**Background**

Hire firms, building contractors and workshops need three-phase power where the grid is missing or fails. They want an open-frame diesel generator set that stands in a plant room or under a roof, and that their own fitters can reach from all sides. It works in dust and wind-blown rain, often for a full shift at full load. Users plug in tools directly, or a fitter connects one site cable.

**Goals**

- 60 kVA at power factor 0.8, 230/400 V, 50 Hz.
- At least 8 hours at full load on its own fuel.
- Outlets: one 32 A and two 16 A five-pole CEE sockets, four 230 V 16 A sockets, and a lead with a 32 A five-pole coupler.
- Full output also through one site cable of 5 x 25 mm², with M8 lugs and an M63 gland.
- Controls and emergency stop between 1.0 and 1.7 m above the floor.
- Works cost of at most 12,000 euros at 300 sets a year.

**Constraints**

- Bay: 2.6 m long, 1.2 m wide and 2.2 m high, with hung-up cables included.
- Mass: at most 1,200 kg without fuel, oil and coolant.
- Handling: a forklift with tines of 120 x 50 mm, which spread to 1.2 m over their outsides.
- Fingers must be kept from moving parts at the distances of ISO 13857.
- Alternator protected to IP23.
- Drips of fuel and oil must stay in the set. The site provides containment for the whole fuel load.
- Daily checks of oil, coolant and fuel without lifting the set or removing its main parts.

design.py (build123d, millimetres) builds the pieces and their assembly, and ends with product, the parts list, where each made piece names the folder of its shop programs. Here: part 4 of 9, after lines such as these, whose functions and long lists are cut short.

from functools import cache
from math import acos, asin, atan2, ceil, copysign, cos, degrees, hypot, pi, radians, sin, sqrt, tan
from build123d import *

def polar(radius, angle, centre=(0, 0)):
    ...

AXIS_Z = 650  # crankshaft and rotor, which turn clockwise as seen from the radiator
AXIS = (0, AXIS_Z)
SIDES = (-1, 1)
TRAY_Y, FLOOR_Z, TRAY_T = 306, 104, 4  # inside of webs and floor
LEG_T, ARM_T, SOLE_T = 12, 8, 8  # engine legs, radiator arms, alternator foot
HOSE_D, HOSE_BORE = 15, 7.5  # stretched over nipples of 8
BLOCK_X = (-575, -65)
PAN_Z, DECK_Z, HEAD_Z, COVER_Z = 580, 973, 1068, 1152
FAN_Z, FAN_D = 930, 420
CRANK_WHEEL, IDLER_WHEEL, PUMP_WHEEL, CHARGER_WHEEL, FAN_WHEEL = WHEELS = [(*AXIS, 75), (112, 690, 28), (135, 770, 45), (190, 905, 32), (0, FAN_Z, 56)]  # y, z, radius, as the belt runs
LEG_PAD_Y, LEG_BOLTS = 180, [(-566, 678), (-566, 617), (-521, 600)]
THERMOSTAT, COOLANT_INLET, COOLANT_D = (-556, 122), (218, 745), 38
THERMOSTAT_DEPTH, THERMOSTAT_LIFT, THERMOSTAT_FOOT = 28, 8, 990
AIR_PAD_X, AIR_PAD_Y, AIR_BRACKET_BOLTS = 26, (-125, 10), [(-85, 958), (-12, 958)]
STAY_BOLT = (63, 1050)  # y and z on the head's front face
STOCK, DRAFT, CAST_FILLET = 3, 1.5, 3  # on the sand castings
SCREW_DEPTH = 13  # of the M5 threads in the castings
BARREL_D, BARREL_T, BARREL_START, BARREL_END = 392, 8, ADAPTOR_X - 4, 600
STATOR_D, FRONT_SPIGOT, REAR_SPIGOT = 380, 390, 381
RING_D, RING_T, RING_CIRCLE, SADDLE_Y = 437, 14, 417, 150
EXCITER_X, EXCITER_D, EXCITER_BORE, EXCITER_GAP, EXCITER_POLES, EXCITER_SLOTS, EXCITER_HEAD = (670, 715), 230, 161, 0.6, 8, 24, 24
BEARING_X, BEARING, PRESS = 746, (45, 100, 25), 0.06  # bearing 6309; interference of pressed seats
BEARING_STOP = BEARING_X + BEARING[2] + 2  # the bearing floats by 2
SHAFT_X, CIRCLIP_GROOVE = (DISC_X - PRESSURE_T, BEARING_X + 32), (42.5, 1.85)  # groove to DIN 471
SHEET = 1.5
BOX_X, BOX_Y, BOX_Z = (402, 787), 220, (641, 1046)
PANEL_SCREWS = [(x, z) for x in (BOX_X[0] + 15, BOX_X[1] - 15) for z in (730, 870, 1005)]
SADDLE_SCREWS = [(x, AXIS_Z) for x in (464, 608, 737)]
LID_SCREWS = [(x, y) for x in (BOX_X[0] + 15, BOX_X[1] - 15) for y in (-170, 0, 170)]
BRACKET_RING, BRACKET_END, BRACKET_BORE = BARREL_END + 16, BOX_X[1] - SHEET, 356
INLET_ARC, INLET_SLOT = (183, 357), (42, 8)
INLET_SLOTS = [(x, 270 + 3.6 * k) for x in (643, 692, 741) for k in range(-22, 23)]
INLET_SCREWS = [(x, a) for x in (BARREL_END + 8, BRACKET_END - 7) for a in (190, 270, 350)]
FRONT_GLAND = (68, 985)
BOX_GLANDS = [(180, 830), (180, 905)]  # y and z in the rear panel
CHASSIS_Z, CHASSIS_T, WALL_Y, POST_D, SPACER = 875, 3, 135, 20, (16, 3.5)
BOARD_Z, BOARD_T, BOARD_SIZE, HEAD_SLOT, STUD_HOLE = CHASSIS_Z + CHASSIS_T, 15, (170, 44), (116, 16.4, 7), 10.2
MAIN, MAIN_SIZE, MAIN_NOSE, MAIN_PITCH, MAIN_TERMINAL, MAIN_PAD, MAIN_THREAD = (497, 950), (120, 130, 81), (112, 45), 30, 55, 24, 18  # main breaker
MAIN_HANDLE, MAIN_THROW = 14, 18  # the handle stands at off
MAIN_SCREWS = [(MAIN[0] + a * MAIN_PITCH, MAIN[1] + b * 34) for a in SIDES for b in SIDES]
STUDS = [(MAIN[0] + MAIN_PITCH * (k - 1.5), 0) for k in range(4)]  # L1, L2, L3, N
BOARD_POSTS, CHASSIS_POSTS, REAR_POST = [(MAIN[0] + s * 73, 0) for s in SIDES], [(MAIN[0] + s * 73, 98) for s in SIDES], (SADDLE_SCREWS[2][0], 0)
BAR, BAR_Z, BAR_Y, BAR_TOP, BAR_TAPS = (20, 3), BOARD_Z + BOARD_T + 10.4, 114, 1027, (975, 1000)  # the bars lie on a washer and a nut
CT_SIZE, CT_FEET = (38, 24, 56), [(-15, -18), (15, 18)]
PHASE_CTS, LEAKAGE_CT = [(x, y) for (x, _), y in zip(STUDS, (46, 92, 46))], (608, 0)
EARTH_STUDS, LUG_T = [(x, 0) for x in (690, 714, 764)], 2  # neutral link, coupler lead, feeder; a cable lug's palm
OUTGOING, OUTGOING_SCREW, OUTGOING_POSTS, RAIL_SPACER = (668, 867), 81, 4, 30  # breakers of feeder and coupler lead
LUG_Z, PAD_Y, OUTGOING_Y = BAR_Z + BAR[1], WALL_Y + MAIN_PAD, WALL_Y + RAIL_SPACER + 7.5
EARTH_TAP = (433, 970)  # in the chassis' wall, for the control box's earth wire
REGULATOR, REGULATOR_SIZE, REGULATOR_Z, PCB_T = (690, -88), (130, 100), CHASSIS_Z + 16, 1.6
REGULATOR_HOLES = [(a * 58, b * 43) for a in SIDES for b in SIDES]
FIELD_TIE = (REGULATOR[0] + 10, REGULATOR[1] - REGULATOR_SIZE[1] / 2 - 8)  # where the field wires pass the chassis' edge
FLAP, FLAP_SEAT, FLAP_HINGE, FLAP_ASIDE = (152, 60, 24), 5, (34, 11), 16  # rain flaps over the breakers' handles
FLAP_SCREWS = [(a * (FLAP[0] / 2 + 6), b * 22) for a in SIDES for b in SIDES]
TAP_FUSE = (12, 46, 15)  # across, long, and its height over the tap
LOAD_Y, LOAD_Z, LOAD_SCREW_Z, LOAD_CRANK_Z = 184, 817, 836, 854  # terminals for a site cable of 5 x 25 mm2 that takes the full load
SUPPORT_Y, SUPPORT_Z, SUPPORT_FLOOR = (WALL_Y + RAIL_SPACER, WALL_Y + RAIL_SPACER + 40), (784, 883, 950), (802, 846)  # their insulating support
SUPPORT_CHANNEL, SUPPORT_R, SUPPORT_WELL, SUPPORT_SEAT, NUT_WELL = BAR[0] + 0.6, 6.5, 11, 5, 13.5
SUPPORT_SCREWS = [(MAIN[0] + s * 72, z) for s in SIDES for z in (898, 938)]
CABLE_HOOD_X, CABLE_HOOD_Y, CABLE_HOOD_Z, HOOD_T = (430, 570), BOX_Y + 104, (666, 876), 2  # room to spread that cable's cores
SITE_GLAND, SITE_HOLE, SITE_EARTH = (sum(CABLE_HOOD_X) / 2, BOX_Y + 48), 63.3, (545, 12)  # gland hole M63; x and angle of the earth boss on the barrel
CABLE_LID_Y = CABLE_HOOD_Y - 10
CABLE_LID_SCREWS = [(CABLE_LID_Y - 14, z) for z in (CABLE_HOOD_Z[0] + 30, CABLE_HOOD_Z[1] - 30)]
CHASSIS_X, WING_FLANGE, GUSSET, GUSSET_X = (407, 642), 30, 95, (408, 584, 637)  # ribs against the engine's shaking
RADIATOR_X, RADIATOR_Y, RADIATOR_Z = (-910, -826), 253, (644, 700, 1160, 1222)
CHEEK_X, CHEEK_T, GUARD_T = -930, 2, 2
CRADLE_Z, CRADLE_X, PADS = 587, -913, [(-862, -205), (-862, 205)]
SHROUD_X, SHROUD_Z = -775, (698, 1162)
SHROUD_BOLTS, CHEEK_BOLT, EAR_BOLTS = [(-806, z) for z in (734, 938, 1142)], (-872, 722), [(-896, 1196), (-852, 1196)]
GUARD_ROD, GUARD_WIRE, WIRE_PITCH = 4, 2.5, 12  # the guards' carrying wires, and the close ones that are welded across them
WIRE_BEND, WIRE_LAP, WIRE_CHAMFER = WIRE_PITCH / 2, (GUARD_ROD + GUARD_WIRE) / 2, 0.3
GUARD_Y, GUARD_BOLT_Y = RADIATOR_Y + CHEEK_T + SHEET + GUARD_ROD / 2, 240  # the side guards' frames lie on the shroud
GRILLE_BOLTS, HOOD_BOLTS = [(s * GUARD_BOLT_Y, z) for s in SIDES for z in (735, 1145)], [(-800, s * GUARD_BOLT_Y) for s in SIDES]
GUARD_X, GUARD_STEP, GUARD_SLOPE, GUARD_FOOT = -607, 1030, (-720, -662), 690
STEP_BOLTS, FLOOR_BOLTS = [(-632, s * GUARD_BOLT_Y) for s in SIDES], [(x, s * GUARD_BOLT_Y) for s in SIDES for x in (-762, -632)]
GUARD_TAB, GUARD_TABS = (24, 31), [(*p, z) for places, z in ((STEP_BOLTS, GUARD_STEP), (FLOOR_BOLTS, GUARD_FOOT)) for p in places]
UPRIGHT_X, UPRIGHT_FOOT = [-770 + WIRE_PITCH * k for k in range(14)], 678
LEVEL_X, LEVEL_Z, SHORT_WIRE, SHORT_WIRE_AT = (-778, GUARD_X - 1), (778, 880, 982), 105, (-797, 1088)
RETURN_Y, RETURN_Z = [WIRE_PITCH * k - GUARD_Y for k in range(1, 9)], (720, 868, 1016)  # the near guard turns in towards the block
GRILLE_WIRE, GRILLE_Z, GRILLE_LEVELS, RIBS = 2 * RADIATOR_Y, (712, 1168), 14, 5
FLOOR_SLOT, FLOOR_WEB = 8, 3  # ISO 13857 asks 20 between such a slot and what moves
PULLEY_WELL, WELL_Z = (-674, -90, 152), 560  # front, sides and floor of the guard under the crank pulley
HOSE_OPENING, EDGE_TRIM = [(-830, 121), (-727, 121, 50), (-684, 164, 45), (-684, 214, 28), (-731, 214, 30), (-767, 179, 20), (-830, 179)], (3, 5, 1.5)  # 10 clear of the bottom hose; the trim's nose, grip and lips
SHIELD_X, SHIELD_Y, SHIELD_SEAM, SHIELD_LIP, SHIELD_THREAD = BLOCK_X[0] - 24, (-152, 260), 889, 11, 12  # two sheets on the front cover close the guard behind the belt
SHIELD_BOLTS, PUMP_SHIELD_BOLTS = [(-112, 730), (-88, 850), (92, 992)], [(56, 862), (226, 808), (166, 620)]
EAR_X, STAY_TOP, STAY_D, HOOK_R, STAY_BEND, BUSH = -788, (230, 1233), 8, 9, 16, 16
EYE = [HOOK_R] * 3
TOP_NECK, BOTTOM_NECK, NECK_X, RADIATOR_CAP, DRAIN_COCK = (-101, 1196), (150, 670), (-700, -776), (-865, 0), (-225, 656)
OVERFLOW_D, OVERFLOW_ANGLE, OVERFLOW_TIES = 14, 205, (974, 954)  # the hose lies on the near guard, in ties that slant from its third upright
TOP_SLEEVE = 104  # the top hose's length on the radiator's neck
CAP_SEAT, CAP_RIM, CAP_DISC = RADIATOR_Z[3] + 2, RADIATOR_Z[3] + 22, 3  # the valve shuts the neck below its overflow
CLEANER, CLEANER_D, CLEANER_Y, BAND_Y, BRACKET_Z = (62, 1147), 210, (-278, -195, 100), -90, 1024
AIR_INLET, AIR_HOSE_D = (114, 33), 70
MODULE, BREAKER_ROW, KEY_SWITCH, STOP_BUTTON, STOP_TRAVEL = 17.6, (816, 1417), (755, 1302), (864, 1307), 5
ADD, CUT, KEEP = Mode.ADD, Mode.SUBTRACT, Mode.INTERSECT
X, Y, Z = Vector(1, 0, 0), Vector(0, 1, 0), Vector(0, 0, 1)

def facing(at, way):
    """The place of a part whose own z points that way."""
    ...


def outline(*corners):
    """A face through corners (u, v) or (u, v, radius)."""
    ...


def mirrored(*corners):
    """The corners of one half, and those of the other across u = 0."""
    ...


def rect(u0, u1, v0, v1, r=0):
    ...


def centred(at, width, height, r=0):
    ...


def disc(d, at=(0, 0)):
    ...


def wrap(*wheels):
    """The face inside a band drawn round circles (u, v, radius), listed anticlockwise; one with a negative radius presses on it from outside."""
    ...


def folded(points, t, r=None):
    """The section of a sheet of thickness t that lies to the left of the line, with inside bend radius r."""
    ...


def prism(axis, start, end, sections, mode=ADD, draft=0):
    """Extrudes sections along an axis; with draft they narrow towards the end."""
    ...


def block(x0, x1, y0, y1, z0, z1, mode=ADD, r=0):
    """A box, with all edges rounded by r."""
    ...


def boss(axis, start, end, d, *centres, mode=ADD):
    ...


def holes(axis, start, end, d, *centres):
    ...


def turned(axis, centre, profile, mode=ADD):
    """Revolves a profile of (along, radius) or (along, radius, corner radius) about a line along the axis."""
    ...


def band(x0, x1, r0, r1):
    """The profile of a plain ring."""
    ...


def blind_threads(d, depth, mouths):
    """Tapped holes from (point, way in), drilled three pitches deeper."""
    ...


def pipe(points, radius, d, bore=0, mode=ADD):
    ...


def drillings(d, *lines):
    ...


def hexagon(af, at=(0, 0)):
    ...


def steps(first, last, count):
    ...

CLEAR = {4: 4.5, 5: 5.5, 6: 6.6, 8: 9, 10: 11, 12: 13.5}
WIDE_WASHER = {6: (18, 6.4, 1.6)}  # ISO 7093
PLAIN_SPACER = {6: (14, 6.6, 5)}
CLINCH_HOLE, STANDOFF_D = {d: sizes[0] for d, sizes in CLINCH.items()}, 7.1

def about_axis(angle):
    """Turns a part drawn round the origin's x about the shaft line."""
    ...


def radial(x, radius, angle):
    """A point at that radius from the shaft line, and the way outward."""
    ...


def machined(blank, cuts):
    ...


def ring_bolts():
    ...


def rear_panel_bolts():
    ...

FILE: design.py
def bracket_casting():
    x0, ring, x1, r, inner = BARREL_END - STOCK, BRACKET_RING + STOCK, BRACKET_END + STOCK, RING_D / 2 + STOCK, BRACKET_BORE / 2
    rim, web, seat, nose, bore = BRACKET_END - 14, BRACKET_END - 9, EXCITER_X[0] - 2 - STOCK, BEARING_X - 2 - STOCK, BEARING[1] / 2 - STOCK
    with BuildPart() as part:
        turned("X", AXIS, [(ring - 1, inner), (ring - 1, 204), (ring, 204), (ring, 195, 4), (ring + 14, 195, 12), (700, r, 40), (rim + 1, r), (rim + 1, 196), (rim, 196), (rim, 202, 4), (704, 202, 40), (ring + 18, inner, 30)])
        prism("X", x0, x1, centred(AXIS, 48, 500) + centred(AXIS, 500, 48), KEEP)  # four arms
        turned("X", AXIS, [(x0 - 5, inner), (x0 - 5, REAR_SPIGOT / 2 + STOCK), (x0, REAR_SPIGOT / 2 + STOCK + 1, CAST_FILLET), (x0, r), (ring, r + 0.6), (ring, inner)])
        turned("X", AXIS, [(x1, 0), (x1, r), (rim, r + 0.5), (rim, inner, 6), (web, 170, 6), (web, 126, 5), (seat, 123.5), (seat, EXCITER_D / 2 - STOCK), (web, 109.5, 5), (web, 65, 5), (nose, 64), (nose, bore),
                           (web - 8, bore - 1, CAST_FILLET), (web, bore - 9, CAST_FILLET), (web, 0)])
    return part.part


def bracket_cuts(leave=0):
    x0, r, spigot, seat, bore = BARREL_END, RING_D / 2, REAR_SPIGOT / 2 - 0.05, EXCITER_D / 2, BEARING[1] / 2
    groove, back = BEARING_X + BEARING[2] / 2, BEARING_STOP
    return {"spigot, rim and back": [(x0 - 15, 170), (x0 - 5, 170), (x0 - 5, spigot - 1), (x0 - 4, spigot), (x0, spigot), (x0, r), (BRACKET_END, r), (BRACKET_END, 0), (BRACKET_END + 10, 0), (BRACKET_END + 10, r + 10), (x0 - 15, r + 10)],
            "bolt seats": band(BRACKET_RING, BRACKET_RING + 10, 197, r + 10),
            "exciter seat": [(EXCITER_X[0] - 10, 0), (EXCITER_X[0] - 10, 130), (EXCITER_X[0] - 2, 130), (EXCITER_X[0] - 2, seat + 0.6), (EXCITER_X[0], seat - leave), (EXCITER_X[1], seat - leave), (EXCITER_X[1], 0)],
            "bearing seat": [(BEARING_X - 10, 0), (BEARING_X - 10, 70), (BEARING_X - 2, 70), (BEARING_X - 2, bore + 0.8), (BEARING_X, bore - leave), (back, bore - leave), (back, bore - 6), (SHAFT_X[1] + 2, bore - 6), (SHAFT_X[1] + 2, 0)],
            "O-ring groove": band(groove - 2, groove + 2, bore - 1, bore + 2.5)}


def bracket_threads():
    places = [(x, a) for x, _ in SADDLE_SCREWS[1:] for a in (0, 180)] + INLET_SCREWS
    return [(at, -out) for at, out in (radial(x, RING_D / 2, a) for x, a in places)]


def make_end_bracket():
    casting = bracket_casting()
    with BuildPart() as part:
        machined(casting, bracket_cuts())
        holes("X", BARREL_END, BRACKET_RING, CLEAR[10], *ring_bolts())
        holes("X", BRACKET_END - 14, BRACKET_END, 6, *rear_panel_bolts())
        holes("Z", AXIS_Z + 198, CHASSIS_Z, 8, REAR_POST)
        blind_threads(5, SCREW_DEPTH - 1, bracket_threads())
    return part.part


def make_inlet_screen():
    r = RING_D / 2
    with BuildPart() as part:
        prism("X", BARREL_END, BRACKET_END, (disc(RING_D + 2 * SHEET, AXIS) - disc(RING_D, AXIS)) & outline(AXIS, polar(400, INLET_ARC[0], AXIS), (0, 0), polar(400, INLET_ARC[1], AXIS)))
        extrude([about_axis(a - 90) * Pos(x, 0, r - 3) * centred((0, 0), *INLET_SLOT) for x, a in INLET_SLOTS], 8, mode=CUT)
        extrude([about_axis(a - 90) * Pos(x, 0, r - 3) * disc(CLEAR[5]) for x, a in INLET_SCREWS], 8, mode=CUT)
    return part.part


# ---------------------------------------------------------------- Terminal box


def end_panel(x, way):
    """Its flanges point along way."""
    y, (z0, z1), reach = BOX_Y - SHEET, BOX_Z, x + way * 26
    prism("Z", z0 + 50, z1 - 5, folded([(reach, y), (x, y), (x, -y), (reach, -y)][::way], SHEET))
    prism("Y", 5 - y, y - 5, folded([(reach, z1), (x, z1), (x, z0)][::way], SHEET))
    holes("Y", -BOX_Y, BOX_Y, 3.8, *PANEL_SCREWS)
    holes("Z", z1 - 5, z1, 3.8, *LID_SCREWS)


def make_front_panel():
    with BuildPart() as part:
        end_panel(BOX_X[0], 1)
        holes("X", BOX_X[0], BOX_X[0] + SHEET, 32.3, FRONT_GLAND)  # gland hole M32
        prism("X", BOX_X[0], BOX_X[0] + 5, disc(BARREL_D + 1, AXIS) + rect(-BARREL_D / 2 - 0.5, BARREL_D / 2 + 0.5, 600, AXIS_Z), CUT)
    return part.part


def make_rear_panel():
    with BuildPart() as part:
        end_panel(BOX_X[1], -1)
        holes("X", BRACKET_END, BOX_X[1], 320, AXIS)
        holes("X", BRACKET_END, BOX_X[1], CLEAR[6], *rear_panel_bolts())
        holes("X", BRACKET_END, BOX_X[1], 32.3, *BOX_GLANDS)  # gland holes M32
    return part.part


def box_side(side):
    """Its lower edge turns in to the barrel, and closes the box from below."""
    (x0, x1), y, z = BOX_X, side * BOX_Y, BOX_Z[0]
    prism("Y", y, y - side * SHEET, outline((x0, z), (x1, z, 2), (x1, BOX_Z[1] - 2, 2), (x0, BOX_Z[1] - 2, 2)))
    prism("X", x0, BARREL_END - RING_T - 2, folded([(side * (BARREL_D / 2 + 1), z - 2 * SHEET), (y, z - 2 * SHEET), (y, z + 10)][::side], SHEET))
    holes("Y", y, y - side * SHEET, CLEAR[5], *PANEL_SCREWS, *SADDLE_SCREWS)


def make_side_panel():
    with BuildPart() as part:
        box_side(-1)
    return part.part


def flap_places():
    """Over the main breaker and over the outgoing row; each flap is hinged on its own +y side."""
    return [Plane(origin=(x, BOX_Y, z), x_dir=along, z_dir=Y).location for (x, z), along in (((MAIN[0] + FLAP_ASIDE, MAIN[1]), -X), (OUTGOING, Z))]


def flap_screws():
    return [(place * Pos(*p)).position for place in flap_places() for p in FLAP_SCREWS]


def make_breaker_panel():  # the far side, with windows for the breakers' handles and the site cable's cores
    (x0, x1), (z0, z1) = CABLE_HOOD_X, CABLE_HOOD_Z
    with BuildPart() as part:
        box_side(1)
        prism("Y", BOX_Y - SHEET, BOX_Y, [centred(MAIN, MAIN_NOSE[0] + 2, MAIN_NOSE[1] + 2, 1), centred(OUTGOING, 46, 8 * MODULE + 2), rect(x0 + 5, x1 - 5, z0 + 8, z1 - 8, 6)], CUT)
        drillings(3.3, *[(p, p - Y * SHEET) for p in flap_screws()])
    return part.part


def make_cable_hood():  # roof, one wall and the floor with the cable's entry
    (x0, x1), (z0, z1) = CABLE_HOOD_X, CABLE_HOOD_Z
    with BuildPart() as part:
        prism("Y", BOX_Y, CABLE_HOOD_Y, folded([(x1 + 3, z1), (x0, z1), (x0, z0), (x1 + 3, z0)], HOOD_T))
        block(x0, x1 + 3, CABLE_LID_Y - SHEET - 0.5, CABLE_HOOD_Y, z0, z0 + 8, CUT)  # the lid drips past the floor
        holes("Z", z0, z0 + HOOD_T, SITE_HOLE, SITE_GLAND)
        holes("X", x0, x1, CLEAR[5], *CABLE_LID_SCREWS)
    return part.part


def make_hood_wall():
    x, (z0, z1) = CABLE_HOOD_X[1], CABLE_HOOD_Z
    with BuildPart() as part:
        prism("X", x - HOOD_T, x, rect(BOX_Y, CABLE_HOOD_Y, z0 + HOOD_T, z1 - HOOD_T))
        holes("X", x - HOOD_T, x, CLEAR[5], *CABLE_LID_SCREWS)
    return part.part


def make_cable_lid():  # stands back under the hood's roof
    (x0, x1), (z0, z1), y = [x - s * HOOD_T for x, s in zip(CABLE_HOOD_X, SIDES)], CABLE_HOOD_Z, CABLE_LID_Y
    with BuildPart() as part:
        prism("Z", z0 + 4.5, z1 - 6, folded([(x1, y - 22), (x1, y), (x0, y), (x0, y - 22)], SHEET))
        prism("X", x0 + 4, x1 - 4, folded([(y, z0 - 3), (y, z1 - HOOD_T), (y - 22, z1 - HOOD_T)], SHEET))
        holes("X", x0, x1, 3.8, *CABLE_LID_SCREWS)
    return part.part


@cache
def make_flap_frame():  # sealed to the panel and to its flap
    (width, height, _), (y, z) = FLAP, FLAP_HINGE
    with BuildPart() as part:
        prism("Z", 0, FLAP_SEAT, centred((0, 0), width + 24, height + 8, 6) - centred((0, 0), width - 4, height - 10, 2))
        for s in SIDES:
            prism("X", s * 40.2, s * 48, outline((y - 3, 0), (y + 5, 0), (y + 5, z + 4, 3), (y - 3, z + 4, 3)))
        boss("X", -48, 48, 3, FLAP_HINGE)
        holes("Z", 0, FLAP_SEAT, CLEAR[4], *FLAP_SCREWS)
    return part.part


@cache
def make_breaker_flap():
    (width, height, top), (y, z) = FLAP, FLAP_HINGE
    with BuildPart() as part:
        prism("Z", FLAP_SEAT, top, centred((0, 0), width, height, 6))
        fillet(part.edges().group_by(Axis.Z)[-1], 3)
        boss("X", -40, 40, 9, FLAP_HINGE)
        block(-15, 15, -height / 2 - 6, 0, z, z + 3)  # finger tab
        prism("Z", FLAP_SEAT, top - 2, centred((0, 0), width - 4, height - 4, 4), CUT)
        holes("X", -40, 40, 3.1, FLAP_HINGE)
    return part.part


def make_terminal_lid():  # laps over all four walls
    (x0, x1), y, z = (x + s * 2 for x, s in zip(BOX_X, SIDES)), BOX_Y + 0.5, BOX_Z[1]
    with BuildPart() as part:
        prism("X", x0 + 2, x1 - 2, folded(mirrored((y, z - 12), (y, z))[::-1], SHEET))
        prism("Y", 2 - y, y - 2, folded([(x0, z - 12), (x0, z), (x1, z), (x1, z - 12)], SHEET))
        holes("Z", z, z + SHEET, CLEAR[5], *LID_SCREWS)
    return part.part


@cache
def make_standoff(length, thread):
    with BuildPart() as part:
        boss("Z", -length, 0, POST_D)
        holes("Z", -length, 0, thread)
    return part.part


def post_seat():
    """Length of a chassis post, and the barrel's slope under it."""
    slope = asin(CHASSIS_POSTS[0][1] / (BARREL_D / 2))
    return CHASSIS_Z - AXIS_Z - BARREL_D / 2 * cos(slope), degrees(slope)


@cache
def make_chassis_post():
    length, slope = post_seat()
    with BuildPart() as part:
        boss("Z", -length - POST_D, 0, POST_D)
        split(bisect_by=Plane(origin=(0, 0, -length), z_dir=(0, *polar(1, 90 - slope))))
        blind_threads(8, 20, [(Vector(), -Z)])
    return part.part


def regulator_posts():
    return [(REGULATOR[0] + u, REGULATOR[1] + v) for u, v in REGULATOR_HOLES]


def outgoing_screws():
    return [(OUTGOING[0], OUTGOING[1] + v) for v in steps(-OUTGOING_SCREW, OUTGOING_SCREW, OUTGOING_POSTS)]


def transformer_places():
    return [Pos(*p, BOARD_Z) for p in PHASE_CTS] + [Pos(*LEAKAGE_CT, BOARD_Z) * Rot(0, 0, 90)]


def transformer_feet():
    return [tuple((place * Pos(*foot)).position)[:2] for place in transformer_places() for foot in CT_FEET]


def chassis_blank():
    (x0, x1), (u, v), near, step, top = CHASSIS_X, OUTGOING, FIELD_TIE[1], REGULATOR[0] - 76, MAIN[1] + 50
    edge = u + 22
    with BuildPart() as part:
        prism("X", x0, x1, folded([(-34, CHASSIS_Z), (WALL_Y, CHASSIS_Z), (WALL_Y, top)], CHASSIS_T))
        prism("Z", CHASSIS_Z, BOARD_Z, outline((step - 30, -34), (step, -34, 10), (step, near, 6), (778, near, 6), (778, 24, 6), (step - 30, 24)))
        prism("Y", WALL_Y - CHASSIS_T, WALL_Y, outline((x1, BOARD_Z + 8), (x1 + 4, BOARD_Z + 8), (x1 + 4, v - 92, 6), (u + 10, v - 92), (u + 10, top), (x1, top)))
        prism("Z", v - 92, top, folded([(edge, WALL_Y - WING_FLANGE), (edge, WALL_Y), (u + 10, WALL_Y)], CHASSIS_T))  # flange behind the outgoing rail
        prism("Z", CHASSIS_Z, BOARD_Z, centred((MAIN[0], 0), HEAD_SLOT[0] + 10, 36, 6), CUT)  # keeps the studs' heads clear
        holes("Z", CHASSIS_Z, BOARD_Z, CLEAR[8], *BOARD_POSTS, *CHASSIS_POSTS, REAR_POST, *EARTH_STUDS)
        prism("Z", CHASSIS_Z, BOARD_Z, centred((FIELD_TIE[0], near + 7), 14, 5, 1), CUT)
    return part.part


def make_chassis():
    blank = chassis_blank()
    with BuildPart() as part:
        add(blank)
        holes("Z", CHASSIS_Z, BOARD_Z, STANDOFF_D, *regulator_posts())
        holes("Z", CHASSIS_Z, BOARD_Z, 4, *transformer_feet())
        holes("Y", WALL_Y - CHASSIS_T, WALL_Y, 4, *MAIN_SCREWS, EARTH_TAP)
        holes("Y", WALL_Y - CHASSIS_T, WALL_Y, 5, *outgoing_screws(), *SUPPORT_SCREWS)
    return part.part


@cache
def make_chassis_gusset():
    y, z = WALL_Y - CHASSIS_T, BOARD_Z
    with BuildPart() as part:
        prism("X", 0, CHASSIS_T, outline((y - 6, z), (y, z + 6), (y, z + GUSSET), (y - 8, z + GUSSET), (y - GUSSET, z + 8), (y - GUSSET, z)))
    return part.part


def make_terminal_board():
    with BuildPart() as part:
        prism("Z", BOARD_Z, BOARD_Z + BOARD_T, centred((MAIN[0], 0), *BOARD_SIZE, 6))
        prism("Z", BOARD_Z, BOARD_Z + HEAD_SLOT[2], centred((MAIN[0], 0), *HEAD_SLOT[:2], 6.5), CUT)  # keeps the studs from turning
        holes("Z", BOARD_Z, BOARD_Z + BOARD_T, CLEAR[8], *BOARD_POSTS)
        holes("Z", BOARD_Z, BOARD_Z + BOARD_T, STUD_HOLE, *STUDS)
    return part.part


def bar_blank():
    (width, t), pad = BAR, WALL_Y + MAIN_PAD
    with BuildPart() as part:
        prism("X", -width / 2, width / 2, folded([(-13, BAR_Z), (BAR_Y + t, BAR_Z), (BAR_Y + t, BAR_TOP), (pad, BAR_TOP), (pad, MAIN[1] + MAIN_TERMINAL - 10)], t))
        holes("Z", BAR_Z, BAR_Z + t, 10.5)  # lug M10
        holes("Y", pad, pad + t, CLEAR[8], (0, MAIN[1] + MAIN_TERMINAL))
    return part.part


@cache
def make_bus_bar():  # 87 A in 60 mm2
    blank = bar_blank()
    with BuildPart() as part:
        add(blank)
        holes("Y", BAR_Y, BAR_Y + BAR[1], 4, *[(0, z) for z in BAR_TAPS])
    return part.part


@cache
def make_load_bar():  # lies back to back with a jumper's lug, and offers a terminal below the main breaker
    (width, t), pad, z = BAR, PAD_Y + LUG_T, MAIN[1] - MAIN_TERMINAL
    with BuildPart() as part:
        prism("X", -width / 2, width / 2, folded([(pad, z + 10), (pad, z - 18), (LOAD_Y, LOAD_CRANK_Z), (LOAD_Y, LOAD_Z - 13)], t))
        holes("Y", pad, pad + t, CLEAR[8], (0, z))
        holes("Y", LOAD_Y, LOAD_Y + t, CLINCH_HOLE[8], (0, LOAD_Z))
        holes("Y", LOAD_Y, LOAD_Y + t, CLEAR[5], (0, LOAD_SCREW_Z))
    return part.part


def support_outline():
    """Two arms beside the main breaker, and five barriers that run on above and below the floor."""
    (foot, tips, top), (low, high), half, r = SUPPORT_Z, SUPPORT_FLOOR, SUPPORT_CHANNEL / 2, SUPPORT_R
    ways, inside, side, outside = [x - MAIN[0] for x, _ in STUDS[2:]], MAIN_SIZE[0] / 2 + 2, 2.5 * MAIN_PITCH - half, SUPPORT_SCREWS[-1][0] - MAIN[0] + 11
    below = [corner for u in ways for corner in ((u - half, foot, 1), (u - half, low, r), (u + half, low, r), (u + half, foot, 1))]
    above = [corner for u in ways for corner in ((u - half, tips, 1), (u - half, high, r), (u + half, high, r), (u + half, tips, 1))][:-1]
    arm = [(side, foot, 1), (side, high, 10), (outside, tips - 5, 10), (outside, top, 4), (inside, top, 4), (inside, tips, 10), (ways[1] + half, tips - 12, 2)]
    return outline(*[(MAIN[0] + u, *rest) for u, *rest in mirrored(*below, *arm, *above[::-1])])


def make_load_support():  # each bar is screwed into a channel, whose walls take the spanner's torque and part the phases
    back, front = SUPPORT_Y
    with BuildPart() as part:
        prism("Y", back, front, support_outline())
        prism("Y", LOAD_Y, front, [rect(x - SUPPORT_CHANNEL / 2, x + SUPPORT_CHANNEL / 2, *SUPPORT_Z[:2]) for x, _ in STUDS], CUT)
        holes("Y", back, LOAD_Y, NUT_WELL, *[(x, LOAD_Z) for x, _ in STUDS])
        holes("Y", back, LOAD_Y, 5, *[(x, LOAD_SCREW_Z) for x, _ in STUDS])
        holes("Y", back, front, CLEAR[5], *SUPPORT_SCREWS)
        holes("Y", back + SUPPORT_SEAT, front, SUPPORT_WELL, *SUPPORT_SCREWS)
    return part.part


def site_earth():
    """The top of the earth boss, and its way out."""
    return radial(SITE_EARTH[0], CHASSIS_Z - AXIS_Z, SITE_EARTH[1])


@cache
def make_tap_fuse():
    d, length, rise = TAP_FUSE
    with BuildPart() as part:
        prism("Y", -1, 0, wrap((0, 0, 4.5), (0, rise, 4.5)) - disc(CLEAR[4]))
        boss("Y", -length, -1, d, (0, rise))
    return part.part


def make_blanking_plug():
    r, t = SITE_HOLE / 2, HOOD_T
    with BuildPart() as part:
        turned("Z", (0, 0), [(0, 0), (0, r - 1.5), (-t - 5, r - 1.5), (-t - 5, r - 0.5), (-t - 1, r + 0.5), (-t, r + 0.5), (-t, r), (0, r), (0, r + 4), (3, r + 4, 2), (3, 0)])
    return part.part


@cache
def make_current_transformer():
    (width, depth, height), window = CT_SIZE, BAR_Z + BAR[1] / 2 - BOARD_Z
    with BuildPart() as part:
        prism("Y", -depth / 2, depth / 2, outline(*mirrored((width / 2, 0), (width / 2, height - 8, 6), (12, height - 8), (12, height, 1))))
        prism("Y", -depth / 2, depth / 2, centred((0, window), 21, 11) + disc(19, (0, window)), CUT)
        for u, v in CT_FEET:
            prism("Z", 0, 4, centred((u, v * 0.8), 8, 16, 2) - disc(CLEAR[4], (u, v)))
    return part.part


def main_terminals(side):
    """Line terminals above, load terminals below."""
    return [(x, MAIN[1] + side * MAIN_TERMINAL) for x, _ in STUDS]


def make_main_breaker():
    pad, front, terminals = WALL_Y + MAIN_PAD, WALL_Y + MAIN_SIZE[2], main_terminals(1) + main_terminals(-1)
    with BuildPart() as part:
        prism("Y", WALL_Y, front, centred(MAIN, *MAIN_SIZE[:2], 2))
        prism("Y", front, front + 6, centred(MAIN, *MAIN_NOSE, 2))
        prism("Y", front, front + 6, centred(MAIN, MAIN_HANDLE + 2, MAIN_HANDLE + MAIN_THROW, 1), CUT)
        prism("Y", pad, front, [centred(p, 23, 24) for p in terminals], CUT)
        holes("Y", pad - MAIN_THREAD, pad, 8, *terminals)
        holes("Y", WALL_Y, pad, CLEAR[4], *MAIN_SCREWS)
        holes("Y", pad, front, 9, *MAIN_SCREWS)
    return part.part


def make_main_toggle():
    front = WALL_Y + MAIN_SIZE[2]
    with BuildPart() as part:
        prism("Y", front, front + 22, centred((MAIN[0], MAIN[1] - MAIN_THROW / 2), MAIN_HANDLE, MAIN_HANDLE, 4), draft=3)
        chamfer(part.edges().group_by(Axis.Y)[-1], 1)
    return part.part


def make_regulator_board():
    with BuildPart() as part:
        prism("Z", 0, PCB_T, centred((0, 0), *REGULATOR_SIZE, 3))
        holes("Z", 0, PCB_T, 4.3, *REGULATOR_HOLES)
    return part.part


def make_comb(pins):  # in the frame of the breakers that it feeds
    with BuildPart() as part:
        block(2 - pins * MODULE / 2, pins * MODULE / 2 - 2, 42, 56, 26, 42, r=1)
        for x in pole_places(pins):
            block(x - 2, x + 2, 30.5, 43, 28, 29.5)
    return part.part


@cache
def make_gland(thread, bore):
    with BuildPart() as part:
        turned("Z", (0, 0), [(-11, bore / 2), (-11, thread / 2), (12, thread / 2), (12, thread / 2 + 1), (32, thread / 2 + 1, 4), (32, bore / 2)])
        for z0, z1 in ((0, 6), (13, 25)):
            prism("Z", z0, z1, hexagon(thread + 5) - disc(bore))
    return part.part


@cache
def make_lock_nut(thread):
    with BuildPart() as part:
        prism("Z", 0, 5, hexagon(thread + 6) - disc(thread))
    return part.part


# ---------------------------------------------------------------- Cooling pack


@cache
def make_radiator_arm():
    top = CRADLE_Z - TRAY_T
    with BuildPart() as part:
        prism("Y", -ARM_T / 2, ARM_T / 2, outline((CRADLE_X, 530, 5), (-817, 526, 40), (-767, 540, 40), (-560, 542, 10), (-502, 580, 10), (-502, 620, 12), (-548, 698, 10), (-586, 698, 10), (-763, 596, 40),
                                                   (-805, top, 20), (CRADLE_X, top, 6)))
        holes("Y", -ARM_T, ARM_T, CLEAR[12], *LEG_BOLTS)
    return part.part


def make_radiator_cradle():
    top = CRADLE_Z - TRAY_T
    with BuildPart() as part:
        prism("Y", -230, 230, folded([(CRADLE_X, 533), (CRADLE_X, top), (-818, top)], TRAY_T))
        holes("Z", top, CRADLE_Z, CLEAR[8], *PADS)
    return part.part


@cache
def make_radiator_pad():
    high = RADIATOR_Z[0] - CRADLE_Z
    with BuildPart() as part:
        turned("Z", (0, 0), [(18, 0), (18, 4), (0, 4), (0, 24), (12, 24), (high / 2, 19, 20), (high - 12, 24), (high, 24), (high, 4), (high + 10, 4), (high + 10, 0)])
    return part.part


def radiator_core():
    (x0, x1), (_, z0, z1, _) = RADIATOR_X, RADIATOR_Z
    with BuildPart() as part:
        block(x0 + 6, x1 - 6, -RADIATOR_Y, RADIATOR_Y, z0, z1)
        prism("X", x0, x1, [rect(y - 3, y + 3, z0 + 6, z1 - 6) for y in steps(-228, 228, 39)], CUT)  # air ways, fins
        prism("Z", z0, z1, [rect(x0 + 14, x1 - 14, y - 1.5, y + 1.5) for y in steps(-222, 222, 38)], CUT)  # tubes
        for s in SIDES:
            holes("Y", s * RADIATOR_Y, s * (RADIATOR_Y - 16), 6, CHEEK_BOLT)
    return part.part


def header_tank(z0, z1, neck, reach):
    x0, x1 = RADIATOR_X
    prism("Y", -RADIATOR_Y, RADIATOR_Y, outline((x0, z0), (x1, z0), (x1, z1, 10), (x0, z1, 10)))
    boss("X", x1 - 8, reach, COOLANT_D, neck)
    inner = z1 + (3 if z1 < z0 else -3)
    prism("Y", 20 - RADIATOR_Y, RADIATOR_Y - 20, outline((x0 + 8, z0), (x1 - 8, z0), (x1 - 8, inner, 6), (x0 + 8, inner, 6)), CUT)
    holes("X", x1 - 12, reach, COOLANT_D - 5, neck)


def top_tank():
    top, (x, y) = RADIATOR_Z[3], RADIATOR_CAP
    with BuildPart() as part:
        header_tank(*RADIATOR_Z[2:], TOP_NECK, NECK_X[0])
        boss("Z", top - 2, CAP_RIM, 46, RADIATOR_CAP)
        boss("Y", y - 45, y, 8, (x, top + 9))
        holes("Z", CAP_SEAT, CAP_RIM, 38, RADIATOR_CAP)
        holes("Z", top - 5, CAP_SEAT, 27, RADIATOR_CAP)
        holes("Y", y - 45, y, 5, (x, top + 9))
        for s in SIDES:
            holes("Y", s * RADIATOR_Y, s * (RADIATOR_Y - 16), 6, *EAR_BOLTS)
    return part.part


def bottom_tank():
    z = RADIATOR_Z[0]
    with BuildPart() as part:
        block(RADIATOR_X[0] - 3, RADIATOR_X[1] + 3, -RADIATOR_Y - 3, RADIATOR_Y + 3, z + 34, z + 44, r=2)  # seam of the header plate
        header_tank(RADIATOR_Z[1], z, BOTTOM_NECK, NECK_X[1])
        holes("X", RADIATOR_X[0], RADIATOR_X[0] + 12, 10, DRAIN_COCK)
        boss("Z", z, z + 16, 24, *PADS)
        holes("Z", z, z + 12, 8, *PADS)
    return part.part


def make_radiator():  # core and tanks are brazed together
    sections = [radiator_core(), top_tank(), bottom_tank()]
    with BuildPart() as part:
        add(sections)
    return part.part


def make_radiator_cap():
    z, (x, y) = CAP_RIM, RADIATOR_CAP
    with BuildPart() as part:
        turned("Z", RADIATOR_CAP, [(z - 8, 23), (z - 8, 30), (z + 6, 30, 3), (z + 9, 0), (z, 0), (z, 23)])
        prism("Z", z + 1, z + 5, wrap((x - 32, y, 10), (x + 32, y, 10)))
        turned("Z", RADIATOR_CAP, [(z, 5.2), (z, 7), (z - 11, 7), (z - 11, 3.1), (z - 10, 3.1), (z - 10, 5.2)])  # keeps the valve captive
    return part.part


def make_cap_valve():  # its spring presses with 57 N, and lets it lift at 1 bar
    with BuildPart() as part:
        turned("Z", RADIATOR_CAP, [(CAP_SEAT, 0), (CAP_SEAT, 17), (CAP_SEAT + CAP_DISC, 17), (CAP_SEAT + CAP_DISC, 3), (CAP_RIM - 6, 3), (CAP_RIM - 6, 5), (CAP_RIM - 4, 5), (CAP_RIM - 4, 0)])
    return part.part


def make_drain_cock():
    with BuildPart() as part:
        turned("Z", (0, 0), [(-7, 0), (-7, 5), (5, 5), (5, 4), (14, 4), (14, 0)])
        prism("Z", 0, 5, hexagon(14))
        block(-11, 11, -1.5, 1.5, 13, 22, r=1)
    return part.part


def cheek(side):
    y = side * (RADIATOR_Y + CHEEK_T)
    with BuildPart() as part:
        prism("Z", SHROUD_Z[0], 1208, folded([(-794, y), (CHEEK_X, y), (CHEEK_X, y - side * 28)][::side], CHEEK_T))
        prism("Y", -300, 300, outline((-836, 1166, 6), (-790, 1166), (-790, 1210), (-836, 1210)), CUT)
        holes("Y", -300, 300, CLEAR[6], CHEEK_BOLT, *EAR_BOLTS)
        holes("Y", -300, 300, CLINCH_HOLE[6], *SHROUD_BOLTS)
        holes("X", CHEEK_X, CHEEK_X + CHEEK_T, CLINCH_HOLE[6], *GRILLE_BOLTS)
    return part.part


def make_near_cheek():
    return cheek(-1)


def make_far_cheek():
    return cheek(1)


def make_fan_shroud():
    y, (z0, z1) = RADIATOR_Y + CHEEK_T + SHEET, SHROUD_Z
    with BuildPart() as part:
        prism("Z", z0 + 4, z1 - 4, folded([(-818, -y), (SHROUD_X, -y), (SHROUD_X, y), (-818, y)], SHEET))
        prism("Y", 5 - y, y - 5, folded([(-824, z0), (SHROUD_X, z0), (SHROUD_X, z1), (-824, z1)], SHEET))
        holes("X", SHROUD_X - 2, SHROUD_X, FAN_D + 16, (0, FAN_Z))
        holes("Y", -300, 300, CLEAR[6], *SHROUD_BOLTS)
        holes("Z", z1 - 2, z1, CLINCH_HOLE[6], *HOOD_BOLTS)
    return part.part


def mesh(columns, rows):
    """The openings between webs at these places."""
    half = FLOOR_WEB / 2
    return [rect(a + half, b - half, c + half, d - half) for a, b in zip(columns, columns[1:]) for c, d in zip(rows, rows[1:])]


def close_webs(first, last):
    """Evenly spaced, so that no finger passes between them."""
    return steps(first, last, ceil((last - first) / (FLOOR_SLOT + FLOOR_WEB)) + 1)


GRILLE_X = CHEEK_X - PLAIN_SPACER[6][2] - WIDE_WASHER[6][2] - GUARD_ROD / 2  # its uprights stand off the cheeks


def guard_edge(x):
    """The height of a side guard: level with the shroud, down the slope, along the ledge."""
    (top, step), high, low = GUARD_SLOPE, SHROUD_Z[1] + GUARD_ROD / 2, GUARD_STEP - GUARD_ROD / 2
    return min(high, max(low, low + (high - low) * (step - x) / (step - top)))


def bolt_loop(bolt):
    """Corners of a wire that turns back round a bolt, whose washer bears on both legs."""
    return [(bolt[0] - WIRE_BEND, 0, bolt[1] - s * WIRE_BEND) for s in SIDES]


def guard_frame_route():
    (top, step), rear, foot, loop = GUARD_SLOPE, GUARD_X + GUARD_ROD / 2, GUARD_FOOT - GUARD_ROD / 2, bolt_loop(SHROUD_BOLTS[2])
    ledge, upper, lower = guard_edge(step), loop[0][2], loop[1][2]
    knee = step + (top - step) * (upper - ledge) / (guard_edge(top) - ledge)
    return [(LEVEL_X[0], 0, foot), (rear, 0, foot), (rear, 0, ledge), (step, 0, ledge), (knee, 0, upper), *loop, (knee, 0, lower)], WIRE_BEND


def guard_hairpin_route():
    reach = LEVEL_X[1] - SHROUD_BOLTS[0][0]
    return [(reach, 0, WIRE_BEND), *bolt_loop((0, 0)), (reach, 0, -WIRE_BEND)], WIRE_BEND


def guard_uprights_route():
    """One wire runs up and down, so that the guard's rim is a row of round bends."""
    return [(x, 0, z) for k, x in enumerate(UPRIGHT_X) for z in (UPRIGHT_FOOT, guard_edge(x))[::(-1) ** k]], WIRE_BEND


def guard_return_route():
    return [(GUARD_X + GUARD_WIRE / 2, y, z) for k, y in enumerate(RETURN_Y) for z in (RETURN_Z[0] - WIRE_BEND, RETURN_Z[-1] + WIRE_BEND)[::(-1) ** k]], WIRE_BEND


def top_guard_line():
    """Roof, slope and ledge."""
    (top, step), ledge = GUARD_SLOPE, GUARD_STEP + GUARD_T + GUARD_ROD / 2
    return [Vector(HOOD_BOLTS[0][0] - WIRE_BEND, 0, guard_edge(top)), Vector(top, 0, guard_edge(top)), Vector(step, 0, ledge), Vector(SHIELD_X, 0, ledge)]


def guard_rib_route():
    return [p + Y * WIRE_BEND * s for s in SIDES for p in top_guard_line()[::s]], WIRE_BEND


def grille_upright_route():
    return [(0, WIRE_BEND * s, z) for s in SIDES for z in (GRILLE_Z[1] + WIRE_PITCH, GRILLE_Z[0] - WIRE_PITCH)[::s]], WIRE_BEND


@cache
def make_guard_frame():
    with BuildPart() as part:
        pipe(*guard_frame_route(), GUARD_ROD)
    return part.part


@cache
def make_guard_hairpin():
    with BuildPart() as part:
        pipe(*guard_hairpin_route(), GUARD_ROD)
    return part.part


@cache
def make_guard_uprights():
    with BuildPart() as part:
        pipe(*guard_uprights_route(), GUARD_WIRE)
    return part.part


@cache
def make_guard_rib():
    with BuildPart() as part:
        pipe(*guard_rib_route(), GUARD_ROD)
    return part.part


def make_guard_return():
    with BuildPart() as part:
        pipe(*guard_return_route(), GUARD_WIRE)
    return part.part


@cache
def make_grille_upright():
    with BuildPart() as part:
        pipe(*grille_upright_route(), GUARD_ROD)
    return part.part


@cache
def straight_wire(d, length):
    with BuildPart() as part:
        boss("Z", 0, length, d)
        chamfer(part.edges().filter_by(GeomType.CIRCLE), WIRE_CHAMFER)
    return part.part


def make_level_wire():
    return straight_wire(GUARD_ROD, LEVEL_X[1] - LEVEL_X[0])


def make_short_wire():
    return straight_wire(GUARD_ROD, SHORT_WIRE)


def make_grille_wire():
    return straight_wire(GUARD_WIRE, GRILLE_WIRE)


@cache
def make_guard_tab():
    width, length = GUARD_TAB
    with BuildPart() as part:
        prism("Z", 0, GUARD_T, rect(-width / 2, width / 2, -width / 2, length - width / 2, 2))
        holes("Z", 0, GUARD_T, CLINCH_HOLE[6])
    return part.part


def rib_lines():  # the outer ones lie at the bolts
    """The y of the top guard's ribs and of the grille's uprights."""
    return steps(-GUARD_BOLT_Y, GUARD_BOLT_Y, RIBS)


def short_wire_places():
    """One high on each side guard, and those of the return."""
    x, z = SHORT_WIRE_AT
    return [facing((x, s * GUARD_Y, z), X) for s in SIDES] + [facing((GUARD_X - GUARD_ROD / 2, -GUARD_Y - GUARD_ROD, z), Y) for z in RETURN_Z]

def grille_wire_places():
    """The level wires of the front grille, then those of the top guard."""
    _, top, step, _ = top_guard_line()
    down = (step - top).normalized()
    slope = [top + down * u + down.cross(Y) * WIRE_LAP for u in range(WIRE_PITCH // 2, int((step - top).length), WIRE_PITCH)]
    roof = [Vector(x, 0, top.Z + WIRE_LAP) for x in range(GUARD_SLOPE[0] - GUARD_ROD, SHROUD_X, -WIRE_PITCH)]
    ledge = [Vector(x, 0, step.Z + WIRE_LAP) for x in range(GUARD_SLOPE[1] + WIRE_PITCH, SHIELD_X, WIRE_PITCH)]
    front = [Vector(GRILLE_X + WIRE_LAP, 0, z) for z in steps(*GRILLE_Z, GRILLE_LEVELS)]
    return [facing(p - Y * GRILLE_WIRE / 2, Y) for p in front + roof + slope + ledge]


def make_bottom_guard():
    (front, y0, y1), y, z = PULLEY_WELL, RADIATOR_Y - 1, GUARD_FOOT - GUARD_T
    x0, arm = SHROUD_X - 20, LEG_PAD_Y + ARM_T / 2
    with BuildPart() as part:
        prism("Z", z, GUARD_FOOT, rect(x0, GUARD_X, -y, y, 4))
        prism("Z", z, GUARD_FOOT, [rect(front - 2 * GUARD_T, GUARD_X, y0, y1), outline(*HOSE_OPENING), *[centred((GUARD_X, s * arm), 24, ARM_T + 10) for s in SIDES]], CUT)
        prism("Y", y0 + GUARD_T, y1 - GUARD_T, folded([(front - 10, z), (front - GUARD_T, z), (front - GUARD_T, WELL_Z + 4)], GUARD_T))  # front of the pulley's well
        prism("Z", z, GUARD_FOOT, mesh(close_webs(x0 + 6, front - 14), steps(-222, 116, 6)), CUT)
        holes("Z", z, GUARD_FOOT, CLEAR[6], *FLOOR_BOLTS)
    return part.part


def make_edge_trim():
    (nose, grip, lip), edge, z = EDGE_TRIM, outline(*HOSE_OPENING), GUARD_FOOT - GUARD_T
    outer, inner = (Face(edge.outer_wire().offset_2d(by)) for by in (grip, -nose))
    with BuildPart() as part:
        prism("Z", z - lip, GUARD_FOOT + lip, outer - inner)
        prism("Z", z, GUARD_FOOT, outer - edge, CUT)
        split(bisect_by=Plane.YZ.offset(SHROUD_X - 20))
    return part.part


def make_pulley_guard():
    (front, y0, y1), top = PULLEY_WELL, GUARD_FOOT - GUARD_T
    with BuildPart() as part:
        prism("X", front - 6, GUARD_X, folded([(y1, top), (y1, WELL_Z), (y0, WELL_Z), (y0, top)], GUARD_T))
        prism("Y", y0 + 5, y1 - 5, folded([(GUARD_X + GUARD_T, PAN_Z), (GUARD_X + GUARD_T, WELL_Z), (GUARD_X - 10, WELL_Z)], GUARD_T))  # lip under the front cover
        prism("Y", y1, y1 + GUARD_T, rect(GUARD_X, SHIELD_X - GUARD_T - 4, WELL_Z + 8, top))  # runs on to the pump shield
    return part.part


def make_belt_shield():  # drops in over the fan's boss and the charger
    (y0, y1), x, foot, seam = SHIELD_Y, SHIELD_X - GUARD_T, GUARD_FOOT + 4, SHIELD_SEAM + 1
    with BuildPart() as part:
        prism("X", x, SHIELD_X, outline((y0, foot, 3), (-100, foot, 3), (-100, 815, 30), (-40, seam), (y0, seam)))
        prism("Y", y0, y1, folded([(x + SHIELD_LIP, GUARD_STEP), (x, GUARD_STEP), (x, seam)], GUARD_T))
        prism("X", x, SHIELD_X, [outline((y - r, seam), (y + r, seam), (y + r, z + r, r), (y - r, z + r, r)) for (y, z, _), r in ((FAN_WHEEL, 40), (CHARGER_WHEEL, 57))], CUT)
        holes("X", x, SHIELD_X, CLEAR[6], *SHIELD_BOLTS)
    return part.part


def make_pump_shield():  # slides in from the side behind the water pump's pulley, and runs down past the idler
    y1, x, foot, (y, z, _) = SHIELD_Y[1], SHIELD_X - GUARD_T, GUARD_FOOT + 4, PUMP_WHEEL
    arm = LEG_PAD_Y - 3
    with BuildPart() as part:
        prism("X", x, SHIELD_X, outline((127, PAN_Z + 4, 3), (arm, PAN_Z + 4, 3), (arm, foot + 7), (arm + 14, foot + 7), (arm + 14, foot), (y1, foot, 3), (y1, SHIELD_SEAM), (42, SHIELD_SEAM, 3),
                                        (42, z + 22, 10), (y, z + 22), (y, z - 22), (127, z - 22)))
        for place, d in ((PUMP_WHEEL, 102), (CHARGER_WHEEL, 114), (COOLANT_INLET, COOLANT_D + 16)):
            holes("X", x, SHIELD_X, d, place[:2])
        holes("X", x, SHIELD_X, CLEAR[6], *PUMP_SHIELD_BOLTS)
    return part.part


def ear(side):
    y = side * (RADIATOR_Y + CHEEK_T + 3)
    with BuildPart() as part:
        prism("Z", 1184, 1258, folded([(EAR_X, y - side * 50), (EAR_X, y), (-912, y)][::side], 3))
        prism("Y", -300, 300, [outline((-912, 1206), (-825, 1258), (-912, 1258)), outline((-838, 1184), (EAR_X, 1184), (EAR_X, 1212), (EAR_X - 14, 1212))], CUT)
        holes("Y", -300, 300, CLEAR[6], *EAR_BOLTS)
        holes("X", EAR_X - 3, EAR_X, CLEAR[8], (side * STAY_TOP[0], STAY_TOP[1]))
    return part.part


def make_near_ear():
    return ear(-1)


def make_far_ear():
    return ear(1)


def hook(centre, along, aside):
    """Corners of a rod's end, bent into a closed eye round a bolt; the rod leaves along."""
    centre, r = Vector(centre), HOOK_R
    return [centre + along * (r + 1) + aside * 0.5, centre - aside * r + along * (r + 1), centre - aside * r - along * r, centre + aside * r - along * r]


def radiator_stay_route(side):
    x, (y, z) = BLOCK_X[0] - STAY_D / 2, STAY_BOLT
    return [*hook((x, side * y, z), Z, Y * side), (x, side * (y + HOOK_R), z + 32), *[(EAR_X + u, side * STAY_TOP[0], STAY_TOP[1]) for u in (48, -34)]], [*EYE, STAY_BEND, STAY_BEND]


def radiator_stay(side):
    with BuildPart() as part:
        pipe(*radiator_stay_route(side), STAY_D)
    return part.part


def make_near_stay():
    return radiator_stay(-1)


def make_far_stay():
    return radiator_stay(1)


def make_thermostat_housing():
    with BuildPart() as part:
        turned("Z", THERMOSTAT, [(HEAD_Z + 2, 20), (HEAD_Z + 2, 24), (HEAD_Z, 24), (HEAD_Z, 33), (HEAD_Z + 8, 33), (HEAD_Z + 8, 26), (1100, 26, 6), (1106, COOLANT_D / 2), (1140, COOLANT_D / 2), (1140, 15), (1100, 15), (1094, 20)])
    return part.part


def make_thermostat_frame():  # seat, bridge with the pin that the wax pushes on, and stirrup for the spring
    floor = -THERMOSTAT_DEPTH
    with BuildPart() as part:
        prism("Y", -4, 4, outline(*mirrored((18, floor - 2), (18, 2), (8, 20))) - outline(*mirrored((16.5, floor), (16.5, 1.5), (7, 18))))
        turned("Z", (0, 0), band(0, 2, 13, 24))
        boss("Z", floor - 2, floor, 24)
        holes("Z", floor - 2, floor, 12.1)
        boss("Z", -10, 18, 3.94)
    return part.part


def make_thermostat_valve():  # disc on its wax capsule
    with BuildPart() as part:
        turned("Z", (0, 0), [(-THERMOSTAT_DEPTH - 3, 0), (-THERMOSTAT_DEPTH - 3, 6), (-2, 6), (-2, 15), (0, 15), (0, 6), (6, 6), (6, 2), (-10, 2), (-10, 0)])
    return part.part


def make_top_hose():
    y, z = TOP_NECK
    with BuildPart() as part:
        pipe([(NECK_X[0] - TOP_SLEEVE, y, z), (NECK_X[0] + 42, y, z), (*THERMOSTAT, z), (*THERMOSTAT, 1110)], [60, 48], COOLANT_D + 9, COOLANT_D)
    return part.part


def make_bottom_hose():
    with BuildPart() as part:
        pipe([(NECK_X[1] - 36, *BOTTOM_NECK), (-746, *BOTTOM_NECK), (-682, *COOLANT_INLET), (-568, *COOLANT_INLET)], 55, COOLANT_D + 9, COOLANT_D)
    return part.part


def along_overflow_tie(reach):
    """A point so far from the end of the tie's loop that holds the upright."""
    return polar(reach - GUARD_WIRE / 2, OVERFLOW_ANGLE, (UPRIGHT_X[2], -GUARD_Y - WIRE_LAP))


def make_overflow_hose():
    x, z, tied = RADIATOR_CAP[0], RADIATOR_Z[3] + 9, along_overflow_tie(2 * HOSE_D - OVERFLOW_D / 2)
    with BuildPart() as part:
        pipe([(x, -32, z), (x, -90, z), (-812, -150, z + 2), (-817, -215, 1180), (-818, -274, 1178), (-814, -274, 1110), (*tied, 1010), (*tied, 900), (-780, tied[1], 680), (-800, -225, 480), (-732, -257, 303)],
             [60, 30, 40, 24, 100, 120, 300, 300, 200], OVERFLOW_D, HOSE_BORE)
    return part.part


# ---------------------------------------------------------------- Intake and exhaust


def band_bolts():
    return [(CLEANER[0] + u, BAND_Y) for u in (-8, 32)]


def make_cleaner_bracket():
    x0, x1, (y0, y1), under, tip = AIR_PAD_X, CLEANER[0] + 48, AIR_PAD_Y, BRACKET_Z - 3 * TRAY_T, 868
    with BuildPart() as part:
        prism("Z", tip, under, folded([(x0, y1), (x0, y0), (x1, y0)], TRAY_T))
        prism("Y", y0, y0 + TRAY_T, outline((x0 + 24, tip), (x1, tip), (x1, under - 12)), CUT)  # gusset
        prism("X", x0, x0 + TRAY_T, outline((y0 + 26, tip), (y1, tip), (y1, 938), (y0 + 26, 938, 8)), CUT)
        prism("Y", y0 + 3 * TRAY_T, y1, folded([(x1, BRACKET_Z), (x0, BRACKET_Z), (x0, under)], TRAY_T))
        holes("X", x0, x0 + TRAY_T, CLEAR[8], *AIR_BRACKET_BOLTS)
        holes("Z", BRACKET_Z - TRAY_T, BRACKET_Z, CLEAR[8], *band_bolts())
    return part.part


def make_cleaner_band():
    x, r = CLEANER[0], CLEANER_D / 2
    with BuildPart() as lock:
        prism("Y", -12, 12, [rect(u - 2, u + 2, r - 2, r + 16) for u in (-9, 9)])
        boss("X", -20, 11, 6, (0, r + 9))
        prism("X", 11, 15, hexagon(10, (0, r + 9)))
    with BuildPart() as part:
        boss("Y", BAND_Y - 18, BAND_Y + 18, CLEANER_D + 5, CLEANER)
        add(Pos(x, BAND_Y, CLEANER[1]) * Rot(0, 55, 0) * lock.part)
        block(x - 45, x + 45, BAND_Y - 18, BAND_Y + 18, BRACKET_Z, BRACKET_Z + 30)
        block(x - 84, x + 84, BAND_Y - 22, BAND_Y + 22, BRACKET_Z, BRACKET_Z + 5)
        holes("Y", BAND_Y - 22, BAND_Y + 22, CLEANER_D, CLEANER)
        holes("Z", BRACKET_Z, BRACKET_Z + 18, 8, *band_bolts())
    return part.part


def make_cleaner_body():
    (_, y0, y1), r = CLEANER_Y, CLEANER_D / 2
    with BuildPart() as part:
        turned("Y", CLEANER, [(y0, 0), (y0, r + 4), (y0 + 12, r + 4), (y0 + 12, r), (y1, r, 22), (y1, AIR_HOSE_D / 2), (y1 + 40, AIR_HOSE_D / 2), (y1 + 40, 0)])
        boss("Z", CLEANER[1], 1262, 102, AIR_INLET)
        turned("Y", CLEANER, [(y0, 0), (y0, r - 3), (y1 - 17, r - 3), (y1 - 3, r - 17), (y1 - 3, AIR_HOSE_D / 2 - 3), (y1 + 40, AIR_HOSE_D / 2 - 3), (y1 + 40, 0)], CUT)
        holes("Z", CLEANER[1] + 3, 1262, 96, AIR_INLET)
    return part.part


def make_cleaner_lid():
    (y0, y1, _), r, (x, z) = CLEANER_Y, CLEANER_D / 2, CLEANER
    rib = outline((86, y0 + 4), (91, y0 + 4), (r + 2, y0 + 25, 12), (r + 2, y1 - 10), (86, y1 - 10))
    with BuildPart() as part:
        turned("Y", CLEANER, [(y0 + 6, 0), (y0 + 6, 44), (y0, 47), (y0, 86, 4), (y0 + 26, r, 14), (y1 - 10, r), (y1 - 10, r + 5), (y1, r + 5), (y1, 0)])
        add([Pos(x, 0, z) * Rot(0, 20 * k + 10, 0) * Solid.extrude(Pos(0, 0, -1.5) * rib, Z * 3) for k in range(18)])
        for s in SIDES:  # catches
            block(x + s * (r + 4.5), x + s * (r + 14), y1 - 36, y1 + 14, z - 16, z + 16, r=3)
        turned("Z", (x, y0 + 48), [(z - r + 8, 0), (z - r + 8, 20), (z - r - 6, 20), (z - r - 6, 25), (z - r - 22, 23, 6), (z - r - 22, 0)])  # dust valve
        turned("Y", CLEANER, [(y0 + 4, 0), (y0 + 4, 4), (y0 + 6, 7), (y0 + 6, 0)])  # pip of the gate
        turned("Y", CLEANER, [(y0 + 9, 0), (y0 + 9, 86), (y0 + 30, r - 3), (y1, r - 3), (y1, 0)], CUT)
    return part.part
